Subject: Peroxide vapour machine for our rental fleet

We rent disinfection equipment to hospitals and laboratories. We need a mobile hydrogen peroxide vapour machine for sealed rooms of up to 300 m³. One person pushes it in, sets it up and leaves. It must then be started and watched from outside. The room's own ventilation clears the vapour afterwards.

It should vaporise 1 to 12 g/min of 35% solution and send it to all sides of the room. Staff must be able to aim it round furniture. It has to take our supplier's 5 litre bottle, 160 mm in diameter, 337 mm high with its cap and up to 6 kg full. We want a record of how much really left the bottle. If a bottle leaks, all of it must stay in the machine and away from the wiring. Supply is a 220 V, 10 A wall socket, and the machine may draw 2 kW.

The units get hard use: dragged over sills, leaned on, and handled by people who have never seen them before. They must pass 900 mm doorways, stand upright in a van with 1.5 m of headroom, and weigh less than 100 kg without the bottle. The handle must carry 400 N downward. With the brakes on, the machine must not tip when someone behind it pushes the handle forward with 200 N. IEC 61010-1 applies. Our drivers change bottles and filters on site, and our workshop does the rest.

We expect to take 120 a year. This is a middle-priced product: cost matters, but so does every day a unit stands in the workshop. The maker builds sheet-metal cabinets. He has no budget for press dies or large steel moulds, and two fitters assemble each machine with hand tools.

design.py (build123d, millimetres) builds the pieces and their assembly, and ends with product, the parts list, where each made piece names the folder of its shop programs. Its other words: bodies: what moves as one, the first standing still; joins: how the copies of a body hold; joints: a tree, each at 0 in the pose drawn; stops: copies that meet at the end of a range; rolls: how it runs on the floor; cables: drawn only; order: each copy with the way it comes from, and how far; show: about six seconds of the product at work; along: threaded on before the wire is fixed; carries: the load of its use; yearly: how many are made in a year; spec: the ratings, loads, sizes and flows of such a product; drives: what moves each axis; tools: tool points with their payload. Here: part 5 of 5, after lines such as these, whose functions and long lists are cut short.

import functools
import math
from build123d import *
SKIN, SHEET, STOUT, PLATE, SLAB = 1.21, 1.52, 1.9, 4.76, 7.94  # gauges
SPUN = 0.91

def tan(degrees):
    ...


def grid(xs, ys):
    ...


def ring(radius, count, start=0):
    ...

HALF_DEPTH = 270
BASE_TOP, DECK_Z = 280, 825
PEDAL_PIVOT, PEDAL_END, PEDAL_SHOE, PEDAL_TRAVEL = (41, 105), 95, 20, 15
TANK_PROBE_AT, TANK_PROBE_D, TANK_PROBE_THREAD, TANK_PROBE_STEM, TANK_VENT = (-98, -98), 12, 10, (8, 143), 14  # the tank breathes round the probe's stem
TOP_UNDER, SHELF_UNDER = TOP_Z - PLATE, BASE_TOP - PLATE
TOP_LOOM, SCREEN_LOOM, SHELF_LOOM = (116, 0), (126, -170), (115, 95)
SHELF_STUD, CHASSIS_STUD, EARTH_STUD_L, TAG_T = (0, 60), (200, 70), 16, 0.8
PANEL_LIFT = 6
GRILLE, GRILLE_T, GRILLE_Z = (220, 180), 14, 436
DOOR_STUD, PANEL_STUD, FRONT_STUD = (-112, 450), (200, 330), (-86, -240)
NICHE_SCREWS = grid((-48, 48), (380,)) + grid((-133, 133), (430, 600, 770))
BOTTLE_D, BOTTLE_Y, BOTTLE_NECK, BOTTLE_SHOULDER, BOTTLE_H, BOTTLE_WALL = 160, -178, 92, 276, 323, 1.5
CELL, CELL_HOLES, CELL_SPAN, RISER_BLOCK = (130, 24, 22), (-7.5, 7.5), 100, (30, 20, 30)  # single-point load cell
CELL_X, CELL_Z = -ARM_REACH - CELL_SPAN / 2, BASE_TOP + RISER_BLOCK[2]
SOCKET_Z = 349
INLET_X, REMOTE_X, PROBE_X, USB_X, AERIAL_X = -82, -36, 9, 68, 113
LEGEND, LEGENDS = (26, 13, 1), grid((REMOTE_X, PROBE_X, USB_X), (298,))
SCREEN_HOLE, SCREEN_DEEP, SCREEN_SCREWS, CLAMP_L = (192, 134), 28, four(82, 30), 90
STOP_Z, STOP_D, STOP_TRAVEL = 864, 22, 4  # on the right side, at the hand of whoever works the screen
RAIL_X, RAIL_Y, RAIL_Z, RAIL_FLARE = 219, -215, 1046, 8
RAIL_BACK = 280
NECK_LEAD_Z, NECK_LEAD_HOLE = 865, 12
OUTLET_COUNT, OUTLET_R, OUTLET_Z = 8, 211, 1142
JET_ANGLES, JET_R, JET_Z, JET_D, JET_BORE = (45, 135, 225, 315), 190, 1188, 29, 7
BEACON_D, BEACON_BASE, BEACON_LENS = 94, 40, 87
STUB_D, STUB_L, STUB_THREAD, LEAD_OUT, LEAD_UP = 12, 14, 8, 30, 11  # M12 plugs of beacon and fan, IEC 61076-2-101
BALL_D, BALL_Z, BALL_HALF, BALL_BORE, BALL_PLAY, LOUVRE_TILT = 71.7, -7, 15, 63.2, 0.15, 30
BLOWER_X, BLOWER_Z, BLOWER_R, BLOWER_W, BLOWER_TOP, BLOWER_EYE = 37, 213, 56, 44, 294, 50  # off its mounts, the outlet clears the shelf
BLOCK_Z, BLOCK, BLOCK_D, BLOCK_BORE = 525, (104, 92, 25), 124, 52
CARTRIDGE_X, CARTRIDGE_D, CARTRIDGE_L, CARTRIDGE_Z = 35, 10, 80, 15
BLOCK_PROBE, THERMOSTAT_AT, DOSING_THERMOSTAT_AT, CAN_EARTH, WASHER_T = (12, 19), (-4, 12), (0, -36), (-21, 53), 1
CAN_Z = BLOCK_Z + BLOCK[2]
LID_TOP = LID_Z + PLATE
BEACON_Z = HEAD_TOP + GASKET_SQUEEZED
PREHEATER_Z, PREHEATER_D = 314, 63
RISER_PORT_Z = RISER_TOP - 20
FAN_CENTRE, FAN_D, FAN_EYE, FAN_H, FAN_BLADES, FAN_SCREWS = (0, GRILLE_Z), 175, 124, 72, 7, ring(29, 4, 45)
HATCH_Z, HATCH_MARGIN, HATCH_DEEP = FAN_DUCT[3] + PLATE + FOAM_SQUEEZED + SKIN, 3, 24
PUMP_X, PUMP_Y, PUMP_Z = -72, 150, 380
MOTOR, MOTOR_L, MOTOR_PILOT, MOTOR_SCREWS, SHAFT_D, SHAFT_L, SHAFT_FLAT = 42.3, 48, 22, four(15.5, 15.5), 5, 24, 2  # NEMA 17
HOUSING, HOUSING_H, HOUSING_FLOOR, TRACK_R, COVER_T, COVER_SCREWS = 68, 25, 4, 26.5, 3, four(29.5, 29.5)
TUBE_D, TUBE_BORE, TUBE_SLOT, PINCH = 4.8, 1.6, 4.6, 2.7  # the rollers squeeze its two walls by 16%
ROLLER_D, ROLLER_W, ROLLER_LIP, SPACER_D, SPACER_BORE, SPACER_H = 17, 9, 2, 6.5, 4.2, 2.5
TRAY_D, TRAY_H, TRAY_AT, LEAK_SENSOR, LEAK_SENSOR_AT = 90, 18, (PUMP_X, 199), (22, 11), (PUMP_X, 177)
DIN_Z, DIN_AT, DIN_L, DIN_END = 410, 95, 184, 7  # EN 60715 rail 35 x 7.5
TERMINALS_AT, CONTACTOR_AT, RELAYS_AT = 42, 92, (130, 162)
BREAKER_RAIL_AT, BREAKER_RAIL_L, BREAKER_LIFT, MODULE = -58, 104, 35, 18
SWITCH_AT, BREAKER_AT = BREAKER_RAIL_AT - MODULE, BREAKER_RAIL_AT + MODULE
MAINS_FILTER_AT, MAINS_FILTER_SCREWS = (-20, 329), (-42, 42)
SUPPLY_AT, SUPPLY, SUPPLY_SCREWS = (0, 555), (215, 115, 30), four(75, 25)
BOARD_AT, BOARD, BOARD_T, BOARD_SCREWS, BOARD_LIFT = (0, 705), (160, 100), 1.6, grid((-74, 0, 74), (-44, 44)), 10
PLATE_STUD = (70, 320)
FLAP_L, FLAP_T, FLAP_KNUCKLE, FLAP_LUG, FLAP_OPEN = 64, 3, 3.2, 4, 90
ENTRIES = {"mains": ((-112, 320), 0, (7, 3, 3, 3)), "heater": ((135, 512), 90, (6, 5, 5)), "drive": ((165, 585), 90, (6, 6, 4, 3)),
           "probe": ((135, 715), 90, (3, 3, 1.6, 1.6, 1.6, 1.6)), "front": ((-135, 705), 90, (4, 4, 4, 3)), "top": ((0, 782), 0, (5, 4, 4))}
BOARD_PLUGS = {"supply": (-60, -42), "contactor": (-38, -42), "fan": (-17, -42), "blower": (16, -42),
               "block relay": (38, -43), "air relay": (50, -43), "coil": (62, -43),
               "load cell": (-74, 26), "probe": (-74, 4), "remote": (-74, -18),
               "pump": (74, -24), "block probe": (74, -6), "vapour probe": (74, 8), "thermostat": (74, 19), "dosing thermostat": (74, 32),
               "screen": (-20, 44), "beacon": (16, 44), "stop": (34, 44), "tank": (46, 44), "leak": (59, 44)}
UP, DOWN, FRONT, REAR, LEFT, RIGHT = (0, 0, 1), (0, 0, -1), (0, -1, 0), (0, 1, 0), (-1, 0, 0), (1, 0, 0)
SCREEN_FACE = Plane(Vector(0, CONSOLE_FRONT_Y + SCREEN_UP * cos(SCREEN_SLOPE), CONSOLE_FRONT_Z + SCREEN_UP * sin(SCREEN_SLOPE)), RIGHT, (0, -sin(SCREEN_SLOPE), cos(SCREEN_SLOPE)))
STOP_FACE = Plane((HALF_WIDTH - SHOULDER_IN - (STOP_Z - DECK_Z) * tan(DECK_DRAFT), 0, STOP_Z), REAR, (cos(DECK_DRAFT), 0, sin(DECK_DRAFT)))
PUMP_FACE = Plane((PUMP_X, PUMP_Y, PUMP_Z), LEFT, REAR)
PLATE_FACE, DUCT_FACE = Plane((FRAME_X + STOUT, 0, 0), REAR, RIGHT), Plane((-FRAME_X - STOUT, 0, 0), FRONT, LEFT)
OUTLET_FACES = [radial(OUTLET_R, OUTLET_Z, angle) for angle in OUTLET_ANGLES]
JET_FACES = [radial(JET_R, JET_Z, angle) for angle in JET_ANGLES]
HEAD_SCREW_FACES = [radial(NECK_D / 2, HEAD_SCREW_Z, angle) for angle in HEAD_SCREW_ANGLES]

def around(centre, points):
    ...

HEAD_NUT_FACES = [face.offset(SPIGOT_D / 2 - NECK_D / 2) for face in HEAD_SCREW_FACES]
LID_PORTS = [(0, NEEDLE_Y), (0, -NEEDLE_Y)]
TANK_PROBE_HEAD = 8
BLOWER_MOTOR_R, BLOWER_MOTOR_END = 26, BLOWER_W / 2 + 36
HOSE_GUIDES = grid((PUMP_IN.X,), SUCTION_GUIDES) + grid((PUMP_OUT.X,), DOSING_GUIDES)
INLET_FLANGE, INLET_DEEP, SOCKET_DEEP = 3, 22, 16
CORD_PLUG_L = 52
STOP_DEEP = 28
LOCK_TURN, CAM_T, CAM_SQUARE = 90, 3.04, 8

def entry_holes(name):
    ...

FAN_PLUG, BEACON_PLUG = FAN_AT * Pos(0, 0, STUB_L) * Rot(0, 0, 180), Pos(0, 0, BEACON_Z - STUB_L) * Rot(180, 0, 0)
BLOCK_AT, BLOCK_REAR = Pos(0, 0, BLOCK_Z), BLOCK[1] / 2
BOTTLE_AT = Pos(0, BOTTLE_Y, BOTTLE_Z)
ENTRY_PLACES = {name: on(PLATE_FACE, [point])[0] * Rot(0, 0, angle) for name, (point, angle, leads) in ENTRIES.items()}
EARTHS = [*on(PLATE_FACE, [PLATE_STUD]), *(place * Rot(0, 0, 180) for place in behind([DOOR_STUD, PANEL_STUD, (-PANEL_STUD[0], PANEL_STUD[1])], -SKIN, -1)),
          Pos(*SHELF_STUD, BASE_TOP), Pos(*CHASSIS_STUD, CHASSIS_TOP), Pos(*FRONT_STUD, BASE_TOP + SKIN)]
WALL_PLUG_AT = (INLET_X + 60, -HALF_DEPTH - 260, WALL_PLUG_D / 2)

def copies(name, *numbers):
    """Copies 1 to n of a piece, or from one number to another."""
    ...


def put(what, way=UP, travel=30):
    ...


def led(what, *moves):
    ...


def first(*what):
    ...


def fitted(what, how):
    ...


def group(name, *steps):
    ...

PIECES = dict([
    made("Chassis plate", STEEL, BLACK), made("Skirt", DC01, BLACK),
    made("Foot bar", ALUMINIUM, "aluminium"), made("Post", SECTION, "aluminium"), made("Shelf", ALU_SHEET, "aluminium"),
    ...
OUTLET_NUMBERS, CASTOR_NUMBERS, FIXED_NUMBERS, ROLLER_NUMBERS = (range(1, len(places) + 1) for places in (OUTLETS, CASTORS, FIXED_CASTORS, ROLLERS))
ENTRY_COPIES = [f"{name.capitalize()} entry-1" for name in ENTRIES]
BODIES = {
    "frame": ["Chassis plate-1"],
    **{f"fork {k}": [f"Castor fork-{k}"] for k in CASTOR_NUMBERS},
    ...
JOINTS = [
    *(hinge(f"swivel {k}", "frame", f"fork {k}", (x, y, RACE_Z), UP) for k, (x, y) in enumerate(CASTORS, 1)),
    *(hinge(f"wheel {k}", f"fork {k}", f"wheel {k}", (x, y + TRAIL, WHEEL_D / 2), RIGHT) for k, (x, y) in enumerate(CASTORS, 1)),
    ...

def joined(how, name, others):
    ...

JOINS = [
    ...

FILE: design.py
    ["Drain hose-1", "Drain spigot-1", "press"], ["Drain clip-1", "Drain hose-1", "clamp"],
    ["Box rim-1", "Electrical plate-1", "weld"], *joined("snap", "Electrical plate-1", ENTRY_COPIES),
    *joined("press", "Electrical plate-1", copies("Plate nut", 6) + copies("Board standoff", 6) + ["Earth stud-1"]),
    *joined("snap", "DIN rail-1", ["Terminals-1", "Contactor-1", *copies("Solid state relay", 2)]), *joined("snap", "Breaker rail-1", ["Main switch-1", "Breaker-1"]),
    *joined("press", "Left panel-1", copies("Hinge nut", 4) + copies("Grille nut", 4) + ["Earth stud-4"]), ["Earth stud-3", "Right panel-1", "press"], ["Earth stud-7", "Front panel-1", "press"],
    *joined("press", "Front panel-1", copies("Niche nut", len(NICHE_SCREWS))), ["Niche gasket-1", "Niche cover-1", "glue"],
    *joined("press", "Door-1", copies("Hinge nut", 5, 8) + ["Earth stud-2"]),
    *joined("glue", "Front panel-1", ["Niche-1", *copies("Legend plate", len(LEGENDS))]), ["Cord plug-1", "Mains inlet-1", "press"],  # its sprung contacts hold the plug
    ["Neck-1", "Neck flange-1", "weld"], ["Neck grommet-1", "Neck-1", "snap"],
    *joined("glue", "Deck-1", copies("Deck block", 4)), *joined("weld", "Rail-1", copies("Rail plug", 2)),
    *joined("snap", "Head-1", copies("Outlet ring", OUTLET_COUNT) + copies("Jet", len(JET_ANGLES))), *([f"Louvre tab-{k}", f"Louvre-{k}", "glue"] for k in OUTLET_NUMBERS),
]

SCREEN_OUT, STOP_OUT = SCREEN_FACE.z_dir, STOP_FACE.z_dir
ORDER = [
    first("Chassis plate-1"), put("Skirt-1", UP, 60), put("Earth stud-6", DOWN, 20), put("Earth terminal-6"), put("Earth nut-6"),
    *(put([f"Castor {part}-{k}" for part in ("plate", "fork", "wheel", "brake")], DOWN, 35) for k in CASTOR_NUMBERS),
    *(put([f"Fixed castor-{k}", f"Fixed castor wheel-{k}"], DOWN, 35) for k in FIXED_NUMBERS), put(copies("Castor washer", 4)), put(copies("Castor nut", 4)),
    group("tank", first("Tank trough-1"), put("Tank hood-1", UP, 140), put("Tank nipple-1", DOWN)),
    put("@tank", UP, 180), put(copies("Tank screw", 2)), put(["Drain cock-1", "Cock lever-1"], DOWN),
    put(copies("Rubber mount", 4)), put(copies("Mount screw", 4), DOWN),
    put(["Blower housing-1", "Blower impeller-1"], UP, 140), put(copies("Blower screw", 4)),
    group("elbow", first("Filter elbow-1"), put("Elbow clip-1", FRONT, 20), put("Elbow clip-2", UP, 20)), put("@elbow", REAR),

    group("frame weldment", first(*copies("Foot bar", 2)), put(copies("Post", 4)), put("Shelf-1", UP, 560), put("Filter spigot-1", UP, 40),
          put(copies("Side bar", 2), LEFT), put(copies("Side bar", 3, 4), RIGHT), put("Top plate-1"), put(copies("Rail socket", 2)), put(copies("Rail rib", 2))),
    group("plenum", first("Plenum-1"), put(copies("Plenum nut", 6), DOWN, 5), put(copies("Hose guide", len(HOSE_GUIDES)), DOWN, 8)),
    group("can", first("Can floor-1"), put("Chimney-1", UP, 40), put("Can ferrule-1", DOWN), put("Can wall-1", UP, 90), put("Can flange-1")),
    group("lid", first("Lid-1"), put("Ferrule-1"), put(["Needle fitting-1", "Vapour probe-1"])),
    group("vaporizer", first("@can"), put("Heating block-1", DOWN, 60), put(copies("Block washer", 4), DOWN), put(copies("Block screw", 4), DOWN, 37),
          put(["Can earth tag-1", "Dosing thermostat-1"], DOWN), put("Earth washer-1", DOWN), put("Earth screw-1", DOWN),
          put(copies("Cartridge heater", 2), REAR, 85), put("Cartridge screw-1", LEFT), put("Cartridge screw-2", RIGHT), put(["Block probe-1", "Thermostat-1"], REAR),
          put("Baffle-1", UP, 70), put("Lid gasket-1"), put("@lid", UP, 95), put(copies("Lid screw", 6)),
          put("Duct gasket-1", DOWN), put("Preheater-1", DOWN),
          put("Duct clamp-1", REAR), put("Duct clamp-2", FRONT), put(copies("Clamp screw", 2), REAR), put(copies("Clamp nut", 2), FRONT),
          put("Duct sleeve-1", DOWN), put("Sleeve clip-2", DOWN, 50), put("Sleeve clip-1", DOWN, 20), put(copies("Standoff", 4), DOWN), fitted("Jacket-1", "wound"),
          put("Jacket clip-1", UP, 110), put("Jacket clip-2")),
    *(group(f"roller {k}", first(f"Pump roller-{k}"), put([f"Bearing outer ring-{k}", f"Bearing inner ring-{k}"], REAR, 10)) for k in ROLLER_NUMBERS),
    group("rotor", first("Pump rotor-1"), put(copies("Roller spacer", 3), REAR), *(put(f"@roller {k}", REAR) for k in ROLLER_NUMBERS), put(copies("Roller screw", 3), REAR)),
    group("tube", first("Pump tube-1"), put(copies("Barb clip", 4, 5), UP, 8), put(["Siphon valve-1", "Hose union-1"])),
    group("pump", first("Pump bracket-1"), put(["Pump motor-1", "Pump shaft-1"], FRONT), put("Pump housing-1", REAR), put(copies("Motor screw", 4), REAR, 35), put("Pump drain-1", DOWN, 10),
          put("@rotor", REAR), put("Rotor screw-1", UP, 35), put("@tube", REAR), put("Pump cover-1", REAR), put(copies("Cover screw", 4), REAR)),
    group("overload stop", first("Overload screw-1"), put("Overload nut-1", DOWN, 20)),
    group("tray", first("Drip tray-1"), put("Leak sensor-1")),
    group("core", first("@frame weldment"), put(copies("Spring pin", 4)), put(copies("Top grommet", 3), UP, 10), put("Earth stud-5", DOWN, 20),
          put(copies("Post nut", 6), FRONT, 15), put(copies("Post nut", 7, 12), REAR, 15),
          led("@plenum", [0, 0, -5], [-330, 0, 0]), put(copies("Plenum screw", 6)),
          led("@vaporizer", [0, 0, 2], [0, -350, 0]), put(copies("Standoff screw", 4), DOWN),
          put("@overload stop", UP, 20), put("Overload nut-2", DOWN), *(led(copy, [0, 0, 2], [-160, 0, 0]) for copy in ("Cell block-1", "Load cell-1")),
          put(copies("Cell screw", 2), DOWN, 52), put("Pan arm-1"), put(copies("Arm screw", 2)),
          led("@pump", [0, 0, 7], [0, 170, 0]), put(copies("Bracket screw", 2)), led("@tray", [0, 0, 7], [0, 110, 0]), put("Earth terminal-5"), put("Earth nut-5")),
    put("@core", UP, 200), led(copies("Base bolt", 2), [0, 0, 31], [-60, 0, 0], [0, 0, 150]), led(copies("Base bolt", 3, 4), [0, 0, 31], [60, 0, 0], [0, 0, 150]),
    put(copies("Base nut", 4), DOWN), led("Tank probe-1", [0, 0, 200], [0, -200, 0]),

    group("electrics", first("Electrical plate-1"), put("Box rim-1", RIGHT), put(copies("Plate nut", 6) + copies("Board standoff", 6) + ["Earth stud-1"], LEFT, 20), put(ENTRY_COPIES, RIGHT, 10),
          put(["DIN rail-1", *copies("Rail spacer", 2), "Mains filter-1", "Power supply-1", "Controller board-1", "Earth terminal-1"], RIGHT), put("Breaker rail-1", RIGHT),
          put(copies("Gear screw", 6) + copies("Board screw", 6) + ["Earth nut-1"], RIGHT), put(copies("Supply screw", 4), LEFT),
          put(["Terminals-1", "Main switch-1", "Contactor-1", *copies("Solid state relay", 2)], RIGHT), put("Breaker-1", RIGHT)),
    put("@electrics", RIGHT, 60), put(copies("Plate washer", 4), RIGHT), put(copies("Plate screw", 4), RIGHT),
    group("duct", first("Fan duct-1"), put("Duct rim-1", LEFT), put([*copies("Fan nut", 4), "Plenum gasket-1"], RIGHT, 5)),
    put("@duct", LEFT, 60), put(copies("Plate washer", 5, 8), LEFT), put(copies("Plate screw", 5, 8), LEFT),
    # The fan is unplugged inside the cabinet, and comes out to the left once the panel and the hatch are off
    group("fan", first("Fan motor-1", "Fan impeller-1"), put("Fan plate-1", RIGHT), put(copies("Fan screw", 4), RIGHT)),
    put("@fan", LEFT, 100), put(copies("Fan screw", 5, 8), LEFT), led("Lead plug-1", [40, 0, 0], [0, -300, 0]),
    group("hatch", first("Fan hatch-1"), put(copies("Fan nut", 5, 8), RIGHT, 5), put(["Inlet ring-1", "Intake seal-1"], LEFT), put(copies("Inlet ring screw", 4), LEFT)),
    put("Hatch gasket-1", LEFT), put("@hatch", LEFT), put(copies("Hatch screw", 12), LEFT),

    # The lagging is slit, and is opened round the riser after the welding; the order slides it on before the cone
    group("riser", first("Riser-1"), put("Ferrule-2", DOWN), put("Riser lagging-1", UP, 400), put("Splitter cone-1")),
    put("Duct gasket-2", UP, 170), put("@riser", UP, 160),
    put("Duct clamp-3", REAR), put("Duct clamp-4", FRONT), put(copies("Clamp screw", 3, 4), REAR), put(copies("Clamp nut", 3, 4), FRONT), led("Needle-1", [0, 0, 36], [0, 60, 0]),
    fitted("Riser grommet-1", "opened"), fitted("Dosing hose-1", "threaded"), fitted(["Needle clip-1", "Barb clip-3"], "opened"),
    group("neck", first("Neck flange-1"), put("Neck-1"), put("Neck grommet-1", RIGHT, 10)), put("@neck", UP, 360), put(copies("Neck screw", 4), UP, 12),
    put(copies("Shoulder screw", 6), FRONT),
    group("niche", first("Niche-1"), put("Well-1", DOWN, 40), put("Drain spigot-1", DOWN, 10), put("Stem boot-1", UP, 10), put("Hose grommet-1", REAR, 10)),
    group("front", first("Front panel-1"), put(copies("Niche nut", len(NICHE_SCREWS)), REAR, 5), put("USB socket-1", REAR), put("Earth stud-7", DOWN, 20), put("Earth terminal-7", UP, 20), put("Earth nut-7", UP, 20),
          put(["Mains inlet-1", "Remote socket-1", "Probe socket-1", "Aerial socket-1"], FRONT), put(copies("Inlet screw", 2) + copies("USB screw", 2) + ["Probe cap-1", *copies("Legend plate", len(LEGENDS))], FRONT),
          put(copies("Inlet nut", 2) + ["Remote nut-1", "Probe nut-1", "Aerial nut-1"], REAR), put("@niche", REAR, 60)),
    led("@front", [0, 0, 7], [0, -200, 0]), put(copies("Front screw", 2)), fitted("Drain hose-1", "threaded"), fitted("Drain clip-1", "opened"),
    *(led(copy, [0, 0, 80], [0, -200, 0]) for copy in ("Pan stem-1", "Stem seal-1", "Weigh pan-1", "Stem washer-1", "Pan screw-1")),
    group("deck", first("Deck-1"), put(copies("Deck block", 4), DOWN), put(["Screen case-1", "Screen frame-1", "Display-1", "Screen gasket-1"], SCREEN_OUT, 35),
          put(copies("Screen clamp", 2), -SCREEN_OUT), put(copies("Screen screw", 4), -SCREEN_OUT),
          put(["Stop switch-1", "Stop button-1"], STOP_OUT, 50), put("Stop ring-1", -STOP_OUT, 45)),
    put("@deck", UP, 360), put(copies("Deck screw", 3, 4), DOWN), led("Deck screw-1", [0, 0, -30], [0, -80, 0]), led("Deck screw-2", [0, 0, -30], [0, 80, 0]),

    *(group(f"louvre {k}", first(f"Louvre-{k}"), put(f"Louvre tab-{k}", face.z_dir, 8)) for k, face in zip(OUTLET_NUMBERS, OUTLET_FACES)),
    *(group(f"outlet {k}", first(f"Outlet ring-{k}"), put(f"@louvre {k}", -face.z_dir, 45), put(f"Louvre seal-{k}", -face.z_dir, 45), put(f"Outlet seat-{k}", -face.z_dir, 45),
            put(f"Outlet gasket-{k}", -face.z_dir, 45)) for k, face in zip(OUTLET_NUMBERS, OUTLET_FACES)),
    *(group(f"jet {k}", first(f"Jet-{k}"), put(f"Jet gasket-{k}", -face.z_dir, 20)) for k, face in enumerate(JET_FACES, 1)),
    group("head", first("Head-1"), put("Beacon gasket-1"), put(["Beacon base-1", "Beacon lens-1"]), put(copies("Beacon screw", 3), DOWN), put("Lead plug-2", DOWN),
          *(put(f"Head nut-{k}", face.z_dir, 15) for k, face in enumerate(HEAD_NUT_FACES, 1)), *(put(f"@jet {k}", face.z_dir, 15) for k, face in enumerate(JET_FACES, 1)),
          *(put(f"@outlet {k}", face.z_dir, 45) for k, face in zip(OUTLET_NUMBERS, OUTLET_FACES))),
    # The beacon's lead lies coiled in the neck, and is plugged in through the head's mouth before the head is set on
    put("@head", UP, 170), *(put(f"Head screw-{k}", face.z_dir) for k, face in enumerate(HEAD_SCREW_FACES, 1)),
    group("rail", first("Rail-1"), put(copies("Rail plug", 2), DOWN)), put("@rail", UP, 90), put(copies("Rail bolt", 2), DOWN),

    group("cover", first("Box cover-1"), put(["Window frame-1", "Window flap-1"], RIGHT), put(copies("Window screw", 4), LEFT)),
    put("Box gasket-1", RIGHT), put("@cover", RIGHT), put(copies("Box screw", 12), RIGHT),
    group("left side", first("Left panel-1"), put(copies("Hinge nut", 4), FRONT, 5), put(copies("Grille nut", 4), RIGHT, 5),
          put("Earth stud-4", REAR, 20), put("Earth terminal-4", FRONT), put("Earth nut-4", FRONT)),
    group("right side", first("Right panel-1"), put("Earth stud-3", REAR, 20), put("Earth terminal-3", FRONT), put("Earth nut-3", FRONT)),

    led("@left side", [0, 0, -PANEL_LIFT], [-150, 0, 0]), led("@right side", [0, 0, -PANEL_LIFT], [150, 0, 0]), put(copies("Panel screw", 6), REAR),

    # The mat is changed from outside, and the cartridge through the door
    group("grille", first("Intake grille-1"), put("Filter mat-1", RIGHT)), put("@grille", LEFT), put(copies("Grille screw", 4), LEFT),
    group("filter", first("HEPA filter-1", "Filter neck-1"), put("Filter clip-1", DOWN, 20)), led("@filter", [0, 0, 26], [0, 200, 0]),
    group("door", first("Door-1"), put(copies("Hinge nut", 5, 8), FRONT, 5), put("Earth stud-2", REAR, 20), put("Earth terminal-2", FRONT), put("Earth nut-2", FRONT),
          put(["Lock housing-1", "Lock spindle-1"], REAR, 55), put("Lock nut-1", FRONT, 55), put("Lock cam-1", FRONT), put("Cam screw-1", FRONT),
          *(put([f"Hinge door leaf-{k}", f"Hinge fixed leaf-{k}"], REAR) for k in (1, 2)), put(copies("Hinge screw", 5, 8), REAR)),
    put("@door", REAR, 60), put(copies("Hinge screw", 4), REAR),
    group("bottle", first("Bottle-1", "Bottle cap-1", "Dip tube-1", "Bail-1"), put("Hose coupling-1", REAR, 12)),
    led("@bottle", [0, 0, 35], [0, -200, 0]), fitted("Suction hose-1", "threaded"), fitted(copies("Barb clip", 2), "opened"),
    group("niche cover", first("Niche cover-1"), put("Niche gasket-1", REAR, 10)), put("@niche cover", FRONT), put(copies("Thumb screw", len(NICHE_SCREWS)), FRONT),
    put("Cord plug-1", FRONT), put("Wall plug-1"),
]


def lead(d, finish, *points):
    """A cable in the frame along straights, with bends of three and a quarter diameters."""
    points = [Vector(point) for point in points]
    ways = [(b - a).normalized() for a, b in zip(points, points[1:])]
    through = [(points[0], ways[0])]
    for corner, before, after in zip(points[1:], ways, ways[1:]):
        reach = 3.25 * d * tan(before.get_angle(after) / 2)
        through += [(corner - before * reach, before), (corner + after * reach, after)] if reach > 0.01 else []
    return {"d": d, "finish": finish, "through": [["frame", list(point), list(way)] for point, way in through + [(points[-1], ways[-1])]]}


def bay(y, z, out):
    """A point in the electrical box, by how far it stands off its floor."""
    return PLATE_FACE.from_local_coords((y, z, out))


PLUG_TOP, PLUG_PITCH = BOARD_LIFT - STOUT + BOARD_T + 7, 3  # the pitch of the thermostats' plugs


def to_plug(name, out, up=0):
    """The last two points of a lead to the controller."""
    y, z = around(BOARD_AT, [BOARD_PLUGS[name]])[0]
    z += up
    return bay(y, z, out), bay(y, z, PLUG_TOP)


def via(entry, hole, inside, out):
    """Two points in line with a hole of a cable entry: at x = inside in the cabinet, and so far out in the box."""
    _, y, z = (ENTRY_PLACES[entry] * Pos(entry_holes(entry)[hole][0], 0)).position
    return (inside, y, z), bay(y, z, out)


def rising(entry, hole, inside, start, out, plug):
    """Up beside the box from a point (y, z), through an entry, and on to the controller."""
    return (inside, *start), *via(entry, hole, inside, out), *to_plug(plug, out)


def from_block(d, point, proud, y, hole, plug, up=0):
    """From the rear of the heating block up to the controller."""
    x, z = point[0], BLOCK_Z + point[1]
    return lead(d, SIGNAL, (x, BLOCK_REAR + proud, z), (x, y, z), (x, y, 600), *via("probe", hole, 112, 36), *to_plug(plug, 36, up))


def down_loom(hole, z, plug):
    """From under the deck through the top plate to the controller."""
    x, y = TOP_LOOM[0], TOP_LOOM[1] + 6 * (hole - 1)
    return (x, y, z), (x, y, TOP_UNDER - 6), *via("top", hole, x, 40), *to_plug(plug, 40)


def to_terminals(hole, inside):
    """An earth lead from the cabinet to the terminals."""
    outside, within = via("mains", hole, inside, 30)
    y, z = TERMINALS_AT - 25 + 5 * hole, DIN_Z - 30 - 6 * hole
    return outside, within, bay(within.Y, z, 30), bay(y, z, 30), bay(y, DIN_Z - 25, 30)


def tail(plug, reach=0):
    """Where the lead leaves an angled plug."""
    return (plug * Pos(LEAD_OUT + reach, 0, LEAD_UP)).position


def under_screen(x, y, depth):
    return SCREEN_FACE.from_local_coords((x, y, -SCREEN_DEEP - depth))


MAINS, HEAT, POWER, SIGNAL, EARTH = "black rubber", "#c9552c rubber", "red rubber", "grey rubber", "#8fb52a rubber"
SOCKET_BACK, LOW_RUN, BLOCK_BACK = -HALF_DEPTH + SOCKET_DEEP, BASE_TOP + 14, BLOCK_REAR + 6
SUPPLY_END = SUPPLY_AT[0] - SUPPLY[0] / 2
TO_SHELF_STUD, TO_CHASSIS_STUD, TO_FRONT_STUD = ([(x, y + 37, z + 2), (x, y + 15, z + 2)] for x, y, z in (place.position for place in EARTHS[4:]))
BREAKER_OUT, BREAKER_LOW, BREAKER_HIGH = BREAKER_LIFT + 30, DIN_Z - 41, DIN_Z + 41
HEATER_Y, DRIVE_Y, PANEL_BACK, FAN_LEAD_X = ENTRIES["heater"][0][0], ENTRIES["drive"][0][0], HALF_DEPTH - SKIN - 2, tail(FAN_PLUG).X
COIL_R, COIL_Z = 70, range(990, 890, -12)
BEACON_COIL = [(x, y, z) for (x, y), z in zip(2 * ring(COIL_R, len(COIL_Z) - 1), COIL_Z)]
STOP_LEAD = [STOP_FACE.from_local_coords((0, y, 6 - STOP_DEEP)) for y in (STOP_D / 2 - 0.5, 25)]
DOOR_RUN = lead(3, EARTH, *TO_SHELF_STUD[::-1], (-126, TO_SHELF_STUD[0][1], BASE_TOP + 4), (-126, 165, 312), (DOOR_STUD[0], 200, 312), (DOOR_STUD[0], 246, 312), (DOOR_STUD[0], 246, 330))

#   220 V 9.1 A: cord, inlet, main switch, breaker, filter, terminals.
#   Earth: inlet to the front panel's stud and to the terminals; from there to the box, the shelf (door, can, preheater) and the chassis (both side panels).
#   220 V 8.2 A behind the contactor: relay 1 to the preheater (4.5 A), relay 2 to the two cartridges (3.6 A).
#   24 V 8.8 A from the power supply to the controller. Behind a 1.5 A fuse: its 5 V converter, touch screen (0.25 A), beacon (0.2 A), contactor coil (0.1 A), relay inputs.
#   24 V behind the contactor's fourth pole, each with its own fuse: fan (3.3 A, own driver), blower (2.5 A, own driver), pump (1 A, driver on the controller).
#   The pump's 24 V runs through the dosing thermostat, so that nothing is dosed onto a cold floor.
#   The stop button and the thermostat lie in series with the contactor's coil, so each cuts the heaters and all three drives.
#   Link R21 on the controller feeds that chain, so the machine runs with the remote socket empty; where a room's door contact is wired to pins 1 and 3, the link is taken out.
#   5 V inputs of the controller: load cell, block probe, vapour probe, both tachometers. The touch screen and the room probe share an RS-485 line.
#   The leak sensor in the pump's tray and the probe in the catch tank share one input; either stops the dosing and raises the alarm.
#   Remote start comes in at 24 V through an optocoupler; the remote and probe sockets each have a 0.2 A fuse.
CABLES = [
    {"d": 7, "finish": MAINS, "through": [["frame", [INLET_X, -HALF_DEPTH - INLET_FLANGE - CORD_PLUG_L, SOCKET_Z], FRONT], ["frame", [INLET_X + 5, -HALF_DEPTH - 105, SOCKET_Z - 65], [0.05, -0.15, -1]],
                                          ["frame", [INLET_X + 25, -HALF_DEPTH - 125, 110], [0.1, -0.1, -1]], ["frame", WALL_PLUG_AT, FRONT]]},
    lead(7, MAINS, (INLET_X, INLET_DEEP - HALF_DEPTH, SOCKET_Z), (INLET_X, -208, SOCKET_Z), (95, -208, SOCKET_Z), *via("mains", 0, 95, BREAKER_OUT),
         bay(SWITCH_AT, 320, BREAKER_OUT), bay(SWITCH_AT, BREAKER_LOW, BREAKER_OUT)),
    lead(7, MAINS, bay(SWITCH_AT - 6, BREAKER_HIGH, BREAKER_OUT), bay(SWITCH_AT - 6, 480, BREAKER_OUT), bay(BREAKER_AT + 6, 480, BREAKER_OUT), bay(BREAKER_AT + 6, BREAKER_HIGH, BREAKER_OUT)),
    lead(7, MAINS, bay(BREAKER_AT, BREAKER_LOW, BREAKER_OUT), bay(BREAKER_AT, MAINS_FILTER_AT[1], BREAKER_OUT), bay(BREAKER_AT, MAINS_FILTER_AT[1], 30)),
    lead(7, MAINS, bay(MAINS_FILTER_AT[0] + 32, 342, 20), bay(TERMINALS_AT, 342, 20), bay(TERMINALS_AT, DIN_Z - 25, 20)),
    lead(6, MAINS, bay(TERMINALS_AT - 16, DIN_Z + 25, 22), bay(TERMINALS_AT - 16, 475, 22), bay(SUPPLY_END - 28, 475, 22), bay(SUPPLY_END - 28, 525, 22), bay(SUPPLY_END + 18, 525, 22)),
    lead(7, MAINS, bay(TERMINALS_AT - 7, DIN_Z + 25, 28), bay(TERMINALS_AT - 7, 482, 28), bay(CONTACTOR_AT - 10, 482, 28), bay(CONTACTOR_AT - 10, DIN_Z + 38, 28)),
    *(lead(5, MAINS, bay(CONTACTOR_AT + 6 - 14 * k, DIN_Z - 38, 50), bay(CONTACTOR_AT + 6 - 14 * k, 342 - 12 * k, 50), bay(y, 342 - 12 * k, 70), bay(y, DIN_Z - 45, 70)) for k, y in enumerate(RELAYS_AT)),
    lead(6, HEAT, (PREHEATER_D / 2 + 20, 0, 418), (126, 0, 418), (126, HEATER_Y, 418), *via("heater", 0, 126, 40), bay(HEATER_Y, DIN_Z + 45, 40)),
    *(lead(5, HEAT, (x, BLOCK_BACK, BLOCK_Z + CARTRIDGE_Z), (x, HEATER_Y, BLOCK_Z + CARTRIDGE_Z), *way, way[1] + (0, 35, 0), bay(HEATER_Y + 35, DIN_Z + 45, out))
      for hole, x, out in ((1, -CARTRIDGE_X, 60), (2, CARTRIDGE_X, 80)) for way in [via("heater", hole, x + 55, out)]),

    lead(3, EARTH, (INLET_X + 9, INLET_DEEP - HALF_DEPTH, SOCKET_Z + 6), (INLET_X + 9, -201, SOCKET_Z + 6), (85, -201, SOCKET_Z + 6), *to_terminals(1, 85)),
    lead(3, EARTH, (INLET_X - 9, INLET_DEEP - HALF_DEPTH, SOCKET_Z), (INLET_X - 9, TO_FRONT_STUD[0][1], SOCKET_Z), *TO_FRONT_STUD),
    lead(3, EARTH, bay(TERMINALS_AT + 20, DIN_Z - 25, 14), bay(TERMINALS_AT + 20, 370, 14), bay(PLATE_STUD[0], 350, 2), bay(PLATE_STUD[0], PLATE_STUD[1] + 15, 2)),
    lead(3, EARTH, *TO_SHELF_STUD[::-1], (92, *TO_SHELF_STUD[0][1:]), *to_terminals(2, 92)),
    lead(3, EARTH, *TO_CHASSIS_STUD[::-1], (*TO_CHASSIS_STUD[0][:2], 180), (CHASSIS_STUD[0], -94, 290), (130, -94, 290), *to_terminals(3, 130)),
    lead(3, EARTH, (CAN_EARTH[0], CAN_EARTH[1] + 15, CAN_Z - 2), (CAN_EARTH[0], 96, CAN_Z - 2), (CAN_EARTH[0], 96, 320), *TO_SHELF_STUD),
    lead(3, EARTH, (PREHEATER_D / 2 + 20, 0, 398), (70, 0, 398), (70, 96, 300), *TO_SHELF_STUD),
    *(lead(3, EARTH, (x, PANEL_BACK, PANEL_STUD[1] - 15), (x, PANEL_BACK, LOW_RUN), (x, 215, LOW_RUN), (x + loop, 150, 160), (x + loop, 0, 160), (x - loop, 0, 160), (x - loop, 155, 160),
           (CHASSIS_STUD[0], 155, 160), *TO_CHASSIS_STUD) for x, loop in ((PANEL_STUD[0], 30), (-PANEL_STUD[0], -30))),  # with a loop, so that the panel can be stood aside
    {**DOOR_RUN, "through": DOOR_RUN["through"] + [["door", [DOOR_STUD[0], PANEL_BACK, DOOR_STUD[1] - 15], UP]]},

    lead(6, POWER, bay(SUPPLY_END + 18, 590, 22), bay(SUPPLY_END - 12, 590, 22), bay(SUPPLY_END - 12, 635, 45), *to_plug("supply", 45)),
    lead(6, POWER, bay(CONTACTOR_AT + 2, DIN_Z + 38, 54), bay(CONTACTOR_AT + 2, 560, 54), *to_plug("contactor", 54)),
    lead(3, SIGNAL, bay(CONTACTOR_AT + 16, DIN_Z + 38, 40), bay(CONTACTOR_AT + 16, 600, 40), *to_plug("coil", 40)),
    *(lead(3, SIGNAL, bay(y - 8, DIN_Z + 45, out), bay(y - 8, 545, out), *to_plug(name, out)) for y, name, out in zip(RELAYS_AT, ("air relay", "block relay"), (48, 70))),
    lead(6, POWER, tail(FAN_PLUG), (FAN_LEAD_X, -80, GRILLE_Z), (FAN_LEAD_X, -80, 290), (126, -80, 290), *rising("drive", 0, 126, (DRIVE_Y, 290), 88, "fan")),
    lead(6, POWER, (BLOWER_X + BLOWER_MOTOR_R, 14 - BLOWER_MOTOR_END, BLOWER_Z), (118, 14 - BLOWER_MOTOR_END, BLOWER_Z), (118, SHELF_LOOM[1], BLOWER_Z), (118, SHELF_LOOM[1], 330),
         *rising("drive", 1, 118, (DRIVE_Y, 400), 79, "blower")),
    lead(4, SIGNAL, PUMP_FACE.from_local_coords((0, MOTOR / 2 + 7, 6 - MOTOR_L)), (PUMP_X, PUMP_Y + 6 - MOTOR_L, 450), (108, PUMP_Y + 6 - MOTOR_L, 450), *rising("drive", 2, 108, (DRIVE_Y, 500), 32, "pump")),
    lead(3, SIGNAL, (*LEAK_SENSOR_AT, BASE_TOP + SPUN + LEAK_SENSOR[1]), (*LEAK_SENSOR_AT, 306), (-15, LEAK_SENSOR_AT[1], 306), (-15, 135, 306), (101, 135, 306),
         *rising("drive", 3, 101, (DRIVE_Y, 306), 56, "leak")),
    lead(3, SIGNAL, (*TANK_PROBE_AT, BASE_TOP + TANK_PROBE_HEAD), (*TANK_PROBE_AT, 308), (70, TANK_PROBE_AT[1], 308), (112, -150, 308), *rising("front", 3, 112, (-150, 600), 47, "tank")),
    lead(4, SIGNAL, tail(BEACON_PLUG), tail(BEACON_PLUG, COIL_R - LEAD_OUT), *BEACON_COIL, (COIL_R, 0, NECK_LEAD_Z), *down_loom(1, NECK_LEAD_Z, "beacon")),
    lead(4, SIGNAL, *STOP_LEAD, *down_loom(2, STOP_LEAD[1].Z, "stop")),
    lead(5, SIGNAL, under_screen(30, 30, 0), under_screen(30, 30, 45), (130, -100, 872), *down_loom(0, 872, "screen")),
    from_block(3, BLOCK_PROBE, 8, 86, 0, "block probe"),
    lead(3, SIGNAL, (*LID_PORTS[1], LID_TOP + 10), (*LID_PORTS[1], 696), *rising("probe", 1, 126, (LID_PORTS[1][1], 696), 36, "vapour probe")),
    *(from_block(1.6, (THERMOSTAT_AT[0] - 4.5 * way, THERMOSTAT_AT[1]), 14, y, hole, "thermostat", way * PLUG_PITCH / 2) for way, y, hole in ((-1, 96, 2), (1, 104, 3))),
    *(lead(1.6, SIGNAL, (x, DOSING_THERMOSTAT_AT[1], BLOCK_Z - 14), (x, DOSING_THERMOSTAT_AT[1], 500), (x, y, 500), (side, y, 500), (side, 150, 620), *via("probe", hole, side, 36),
           *to_plug("dosing thermostat", 36, up * PLUG_PITCH)) for x, y, side, hole, up in ((4.5, -54, 90, 4, -1), (-4.5, -58, 86, 5, 1))),
    lead(4, SIGNAL, (CELL_X - 30, BOTTLE_Y + CELL[1] / 2, CELL_Z + 11), (CELL_X - 30, -135, CELL_Z + 11), (-60, -135, 290), (70, -135, 290), (118, -150, 290),
         *rising("front", 2, 118, (-150, 600), 36, "load cell")),
    *(lead(4, SIGNAL, (x, SOCKET_BACK, SOCKET_Z), (x, y, SOCKET_Z), (x, y, z), (side - 30, y, z), (side, -150, z), *rising("front", hole, side, (-150, 600), 36, name))
      for x, y, z, side, hole, name in ((PROBE_X, -226, LOW_RUN + 6, 124, 1, "probe"), (REMOTE_X, -232, LOW_RUN, 130, 0, "remote"))),
    lead(4, MAINS, (USB_X, SOCKET_BACK, SOCKET_Z), (USB_X, -230, SOCKET_Z), (98, -230, 362), (SCREEN_LOOM[0] - 4, SCREEN_LOOM[1] - 2, 420),
         (SCREEN_LOOM[0] - 4, SCREEN_LOOM[1] - 2, 850), under_screen(45, -10, 50), under_screen(45, -10, 0)),
    lead(3, MAINS, (AERIAL_X, SOCKET_BACK, SOCKET_Z), (AERIAL_X, -210, SOCKET_Z), (SCREEN_LOOM[0] + 4, SCREEN_LOOM[1] + 2, 390),
         (SCREEN_LOOM[0] + 4, SCREEN_LOOM[1] + 2, 862), under_screen(58, 5, 40), under_screen(58, 5, 0)),
]


def working(turns, tilt):
    """The drives after so many turns of the pump, with the louvres set."""
    return {"pump": 360 * turns, "fan": 1440 * turns, "blower": 1440 * turns,
            **{f"roller {k}": -360 * turns * (TRACK_R - PINCH) / (ROLLER_D / 2) for k in ROLLER_NUMBERS},
            **{f"louvre {k}.tilt": tilt for k in OUTLET_NUMBERS}}


product = {
    "name": "Vaporized hydrogen peroxide room sterilizer",
    "yearly": 120,
    "pieces": PIECES,
    "bodies": BODIES,
    "joins": JOINS,
    "joints": JOINTS,
    "stops": [{"joint": "door", "at": 180, "between": ["Hinge door leaf-1", "Hinge fixed leaf-1"]},
              {"joint": "flap", "at": FLAP_OPEN, "between": ["Window flap-1", "Window frame-1"]},
              *({"joint": f"louvre {k}.{way}", "at": end, "between": [f"Louvre-{k}", f"Outlet seat-{k}"]} for k in OUTLET_NUMBERS for way, end in grid(("tilt", "lean"), (-LOUVRE_TILT, LOUVRE_TILT))),
              *({"joint": f"brake {k}", "at": PEDAL_TRAVEL, "between": [f"Castor brake-{k}", f"Castor wheel-{k}"]} for k in CASTOR_NUMBERS)],
    "drives": [{"joint": "pump", "by": ["Pump motor-1", "Pump shaft-1"], "rated": 0.22, "peak": 0.26, "speed": 600, "brake": False},  # 0.29 g a turn: 1 to 12 g/min at 3.5 to 42 rpm
               {"joint": "fan", "by": ["Fan motor-1", "Fan impeller-1"], "rated": 0.2, "peak": 0.25, "speed": 18000, "brake": False},  # about 300 m3/h against mat, duct, neck and louvres
               {"joint": "blower", "by": ["Blower housing-1", "Blower impeller-1"], "rated": 0.05, "peak": 0.06, "speed": 54000, "brake": False}],  # 30 m3/h at 850 Pa
    "tools": [{"on": "Weigh pan-1", "at": list(BOTTLE_AT.position), "payload_kg": 6}],
    "rolls": {"along": FRONT, "wheels": [[f"wheel {k}", f"Castor wheel-{k}"] for k in CASTOR_NUMBERS] + [[f"rear wheel {k}", f"Fixed castor wheel-{k}"] for k in FIXED_NUMBERS]},
    "cables": CABLES,
    "order": ORDER,
    "show": [{"move": {"roll": 300}, "seconds": 1.5},
             {"move": {f"swivel {k}": 180 for k in CASTOR_NUMBERS}, "seconds": 0.8},
             {"move": {f"brake {k}": PEDAL_TRAVEL for k in CASTOR_NUMBERS}, "seconds": 0.4},
             {"move": {"door": 120}, "seconds": 0.6},
             {"light": True, "seconds": 0.4},
             {"move": working(1, LOUVRE_TILT), "seconds": 1.5, "steady": True},
             {"move": {**working(2, -LOUVRE_TILT), "door": 0}, "seconds": 1.5, "steady": True},
             {"move": {"lock": LOCK_TURN}, "seconds": 0.3}],
    "carries": [{"on": ["Weigh pan-1"], "newtons": 60}],
    "spec": {"grams": 77000,
             "size": [None, None, BEACON_Z + BEACON_BASE + BEACON_LENS], "volts": 220, "watts": 2000,
             # The preheater's figure is that of the air that leaves it
             "hot": {"Cartridge heater-1": 180, "Cartridge heater-2": 180, "Preheater-1": 90},
             "flows": [{"of": "air", "bar": 0.02, "in": [0, 0, BLOWER_TOP - 10], "out": [0, 0, RISER_PORT_Z], "bore": 10},
                       {"of": "air", "bar": 0.003, "in": list(DUCT_FACE.from_local_coords((*FAN_CENTRE, HATCH_Z + HATCH_DEEP / 2))), "out": list(OUTLET_FACES[0].from_local_coords((0, 5.5, BALL_Z))), "bore": 6}],
             "loads": [{"on": "Rail-1", "newtons": 200, "way": FRONT, "at": [0, RAIL_BACK, RAIL_Z]}, {"on": "Rail-1", "newtons": 400, "way": DOWN, "at": [0, RAIL_BACK, RAIL_Z]}]},
}
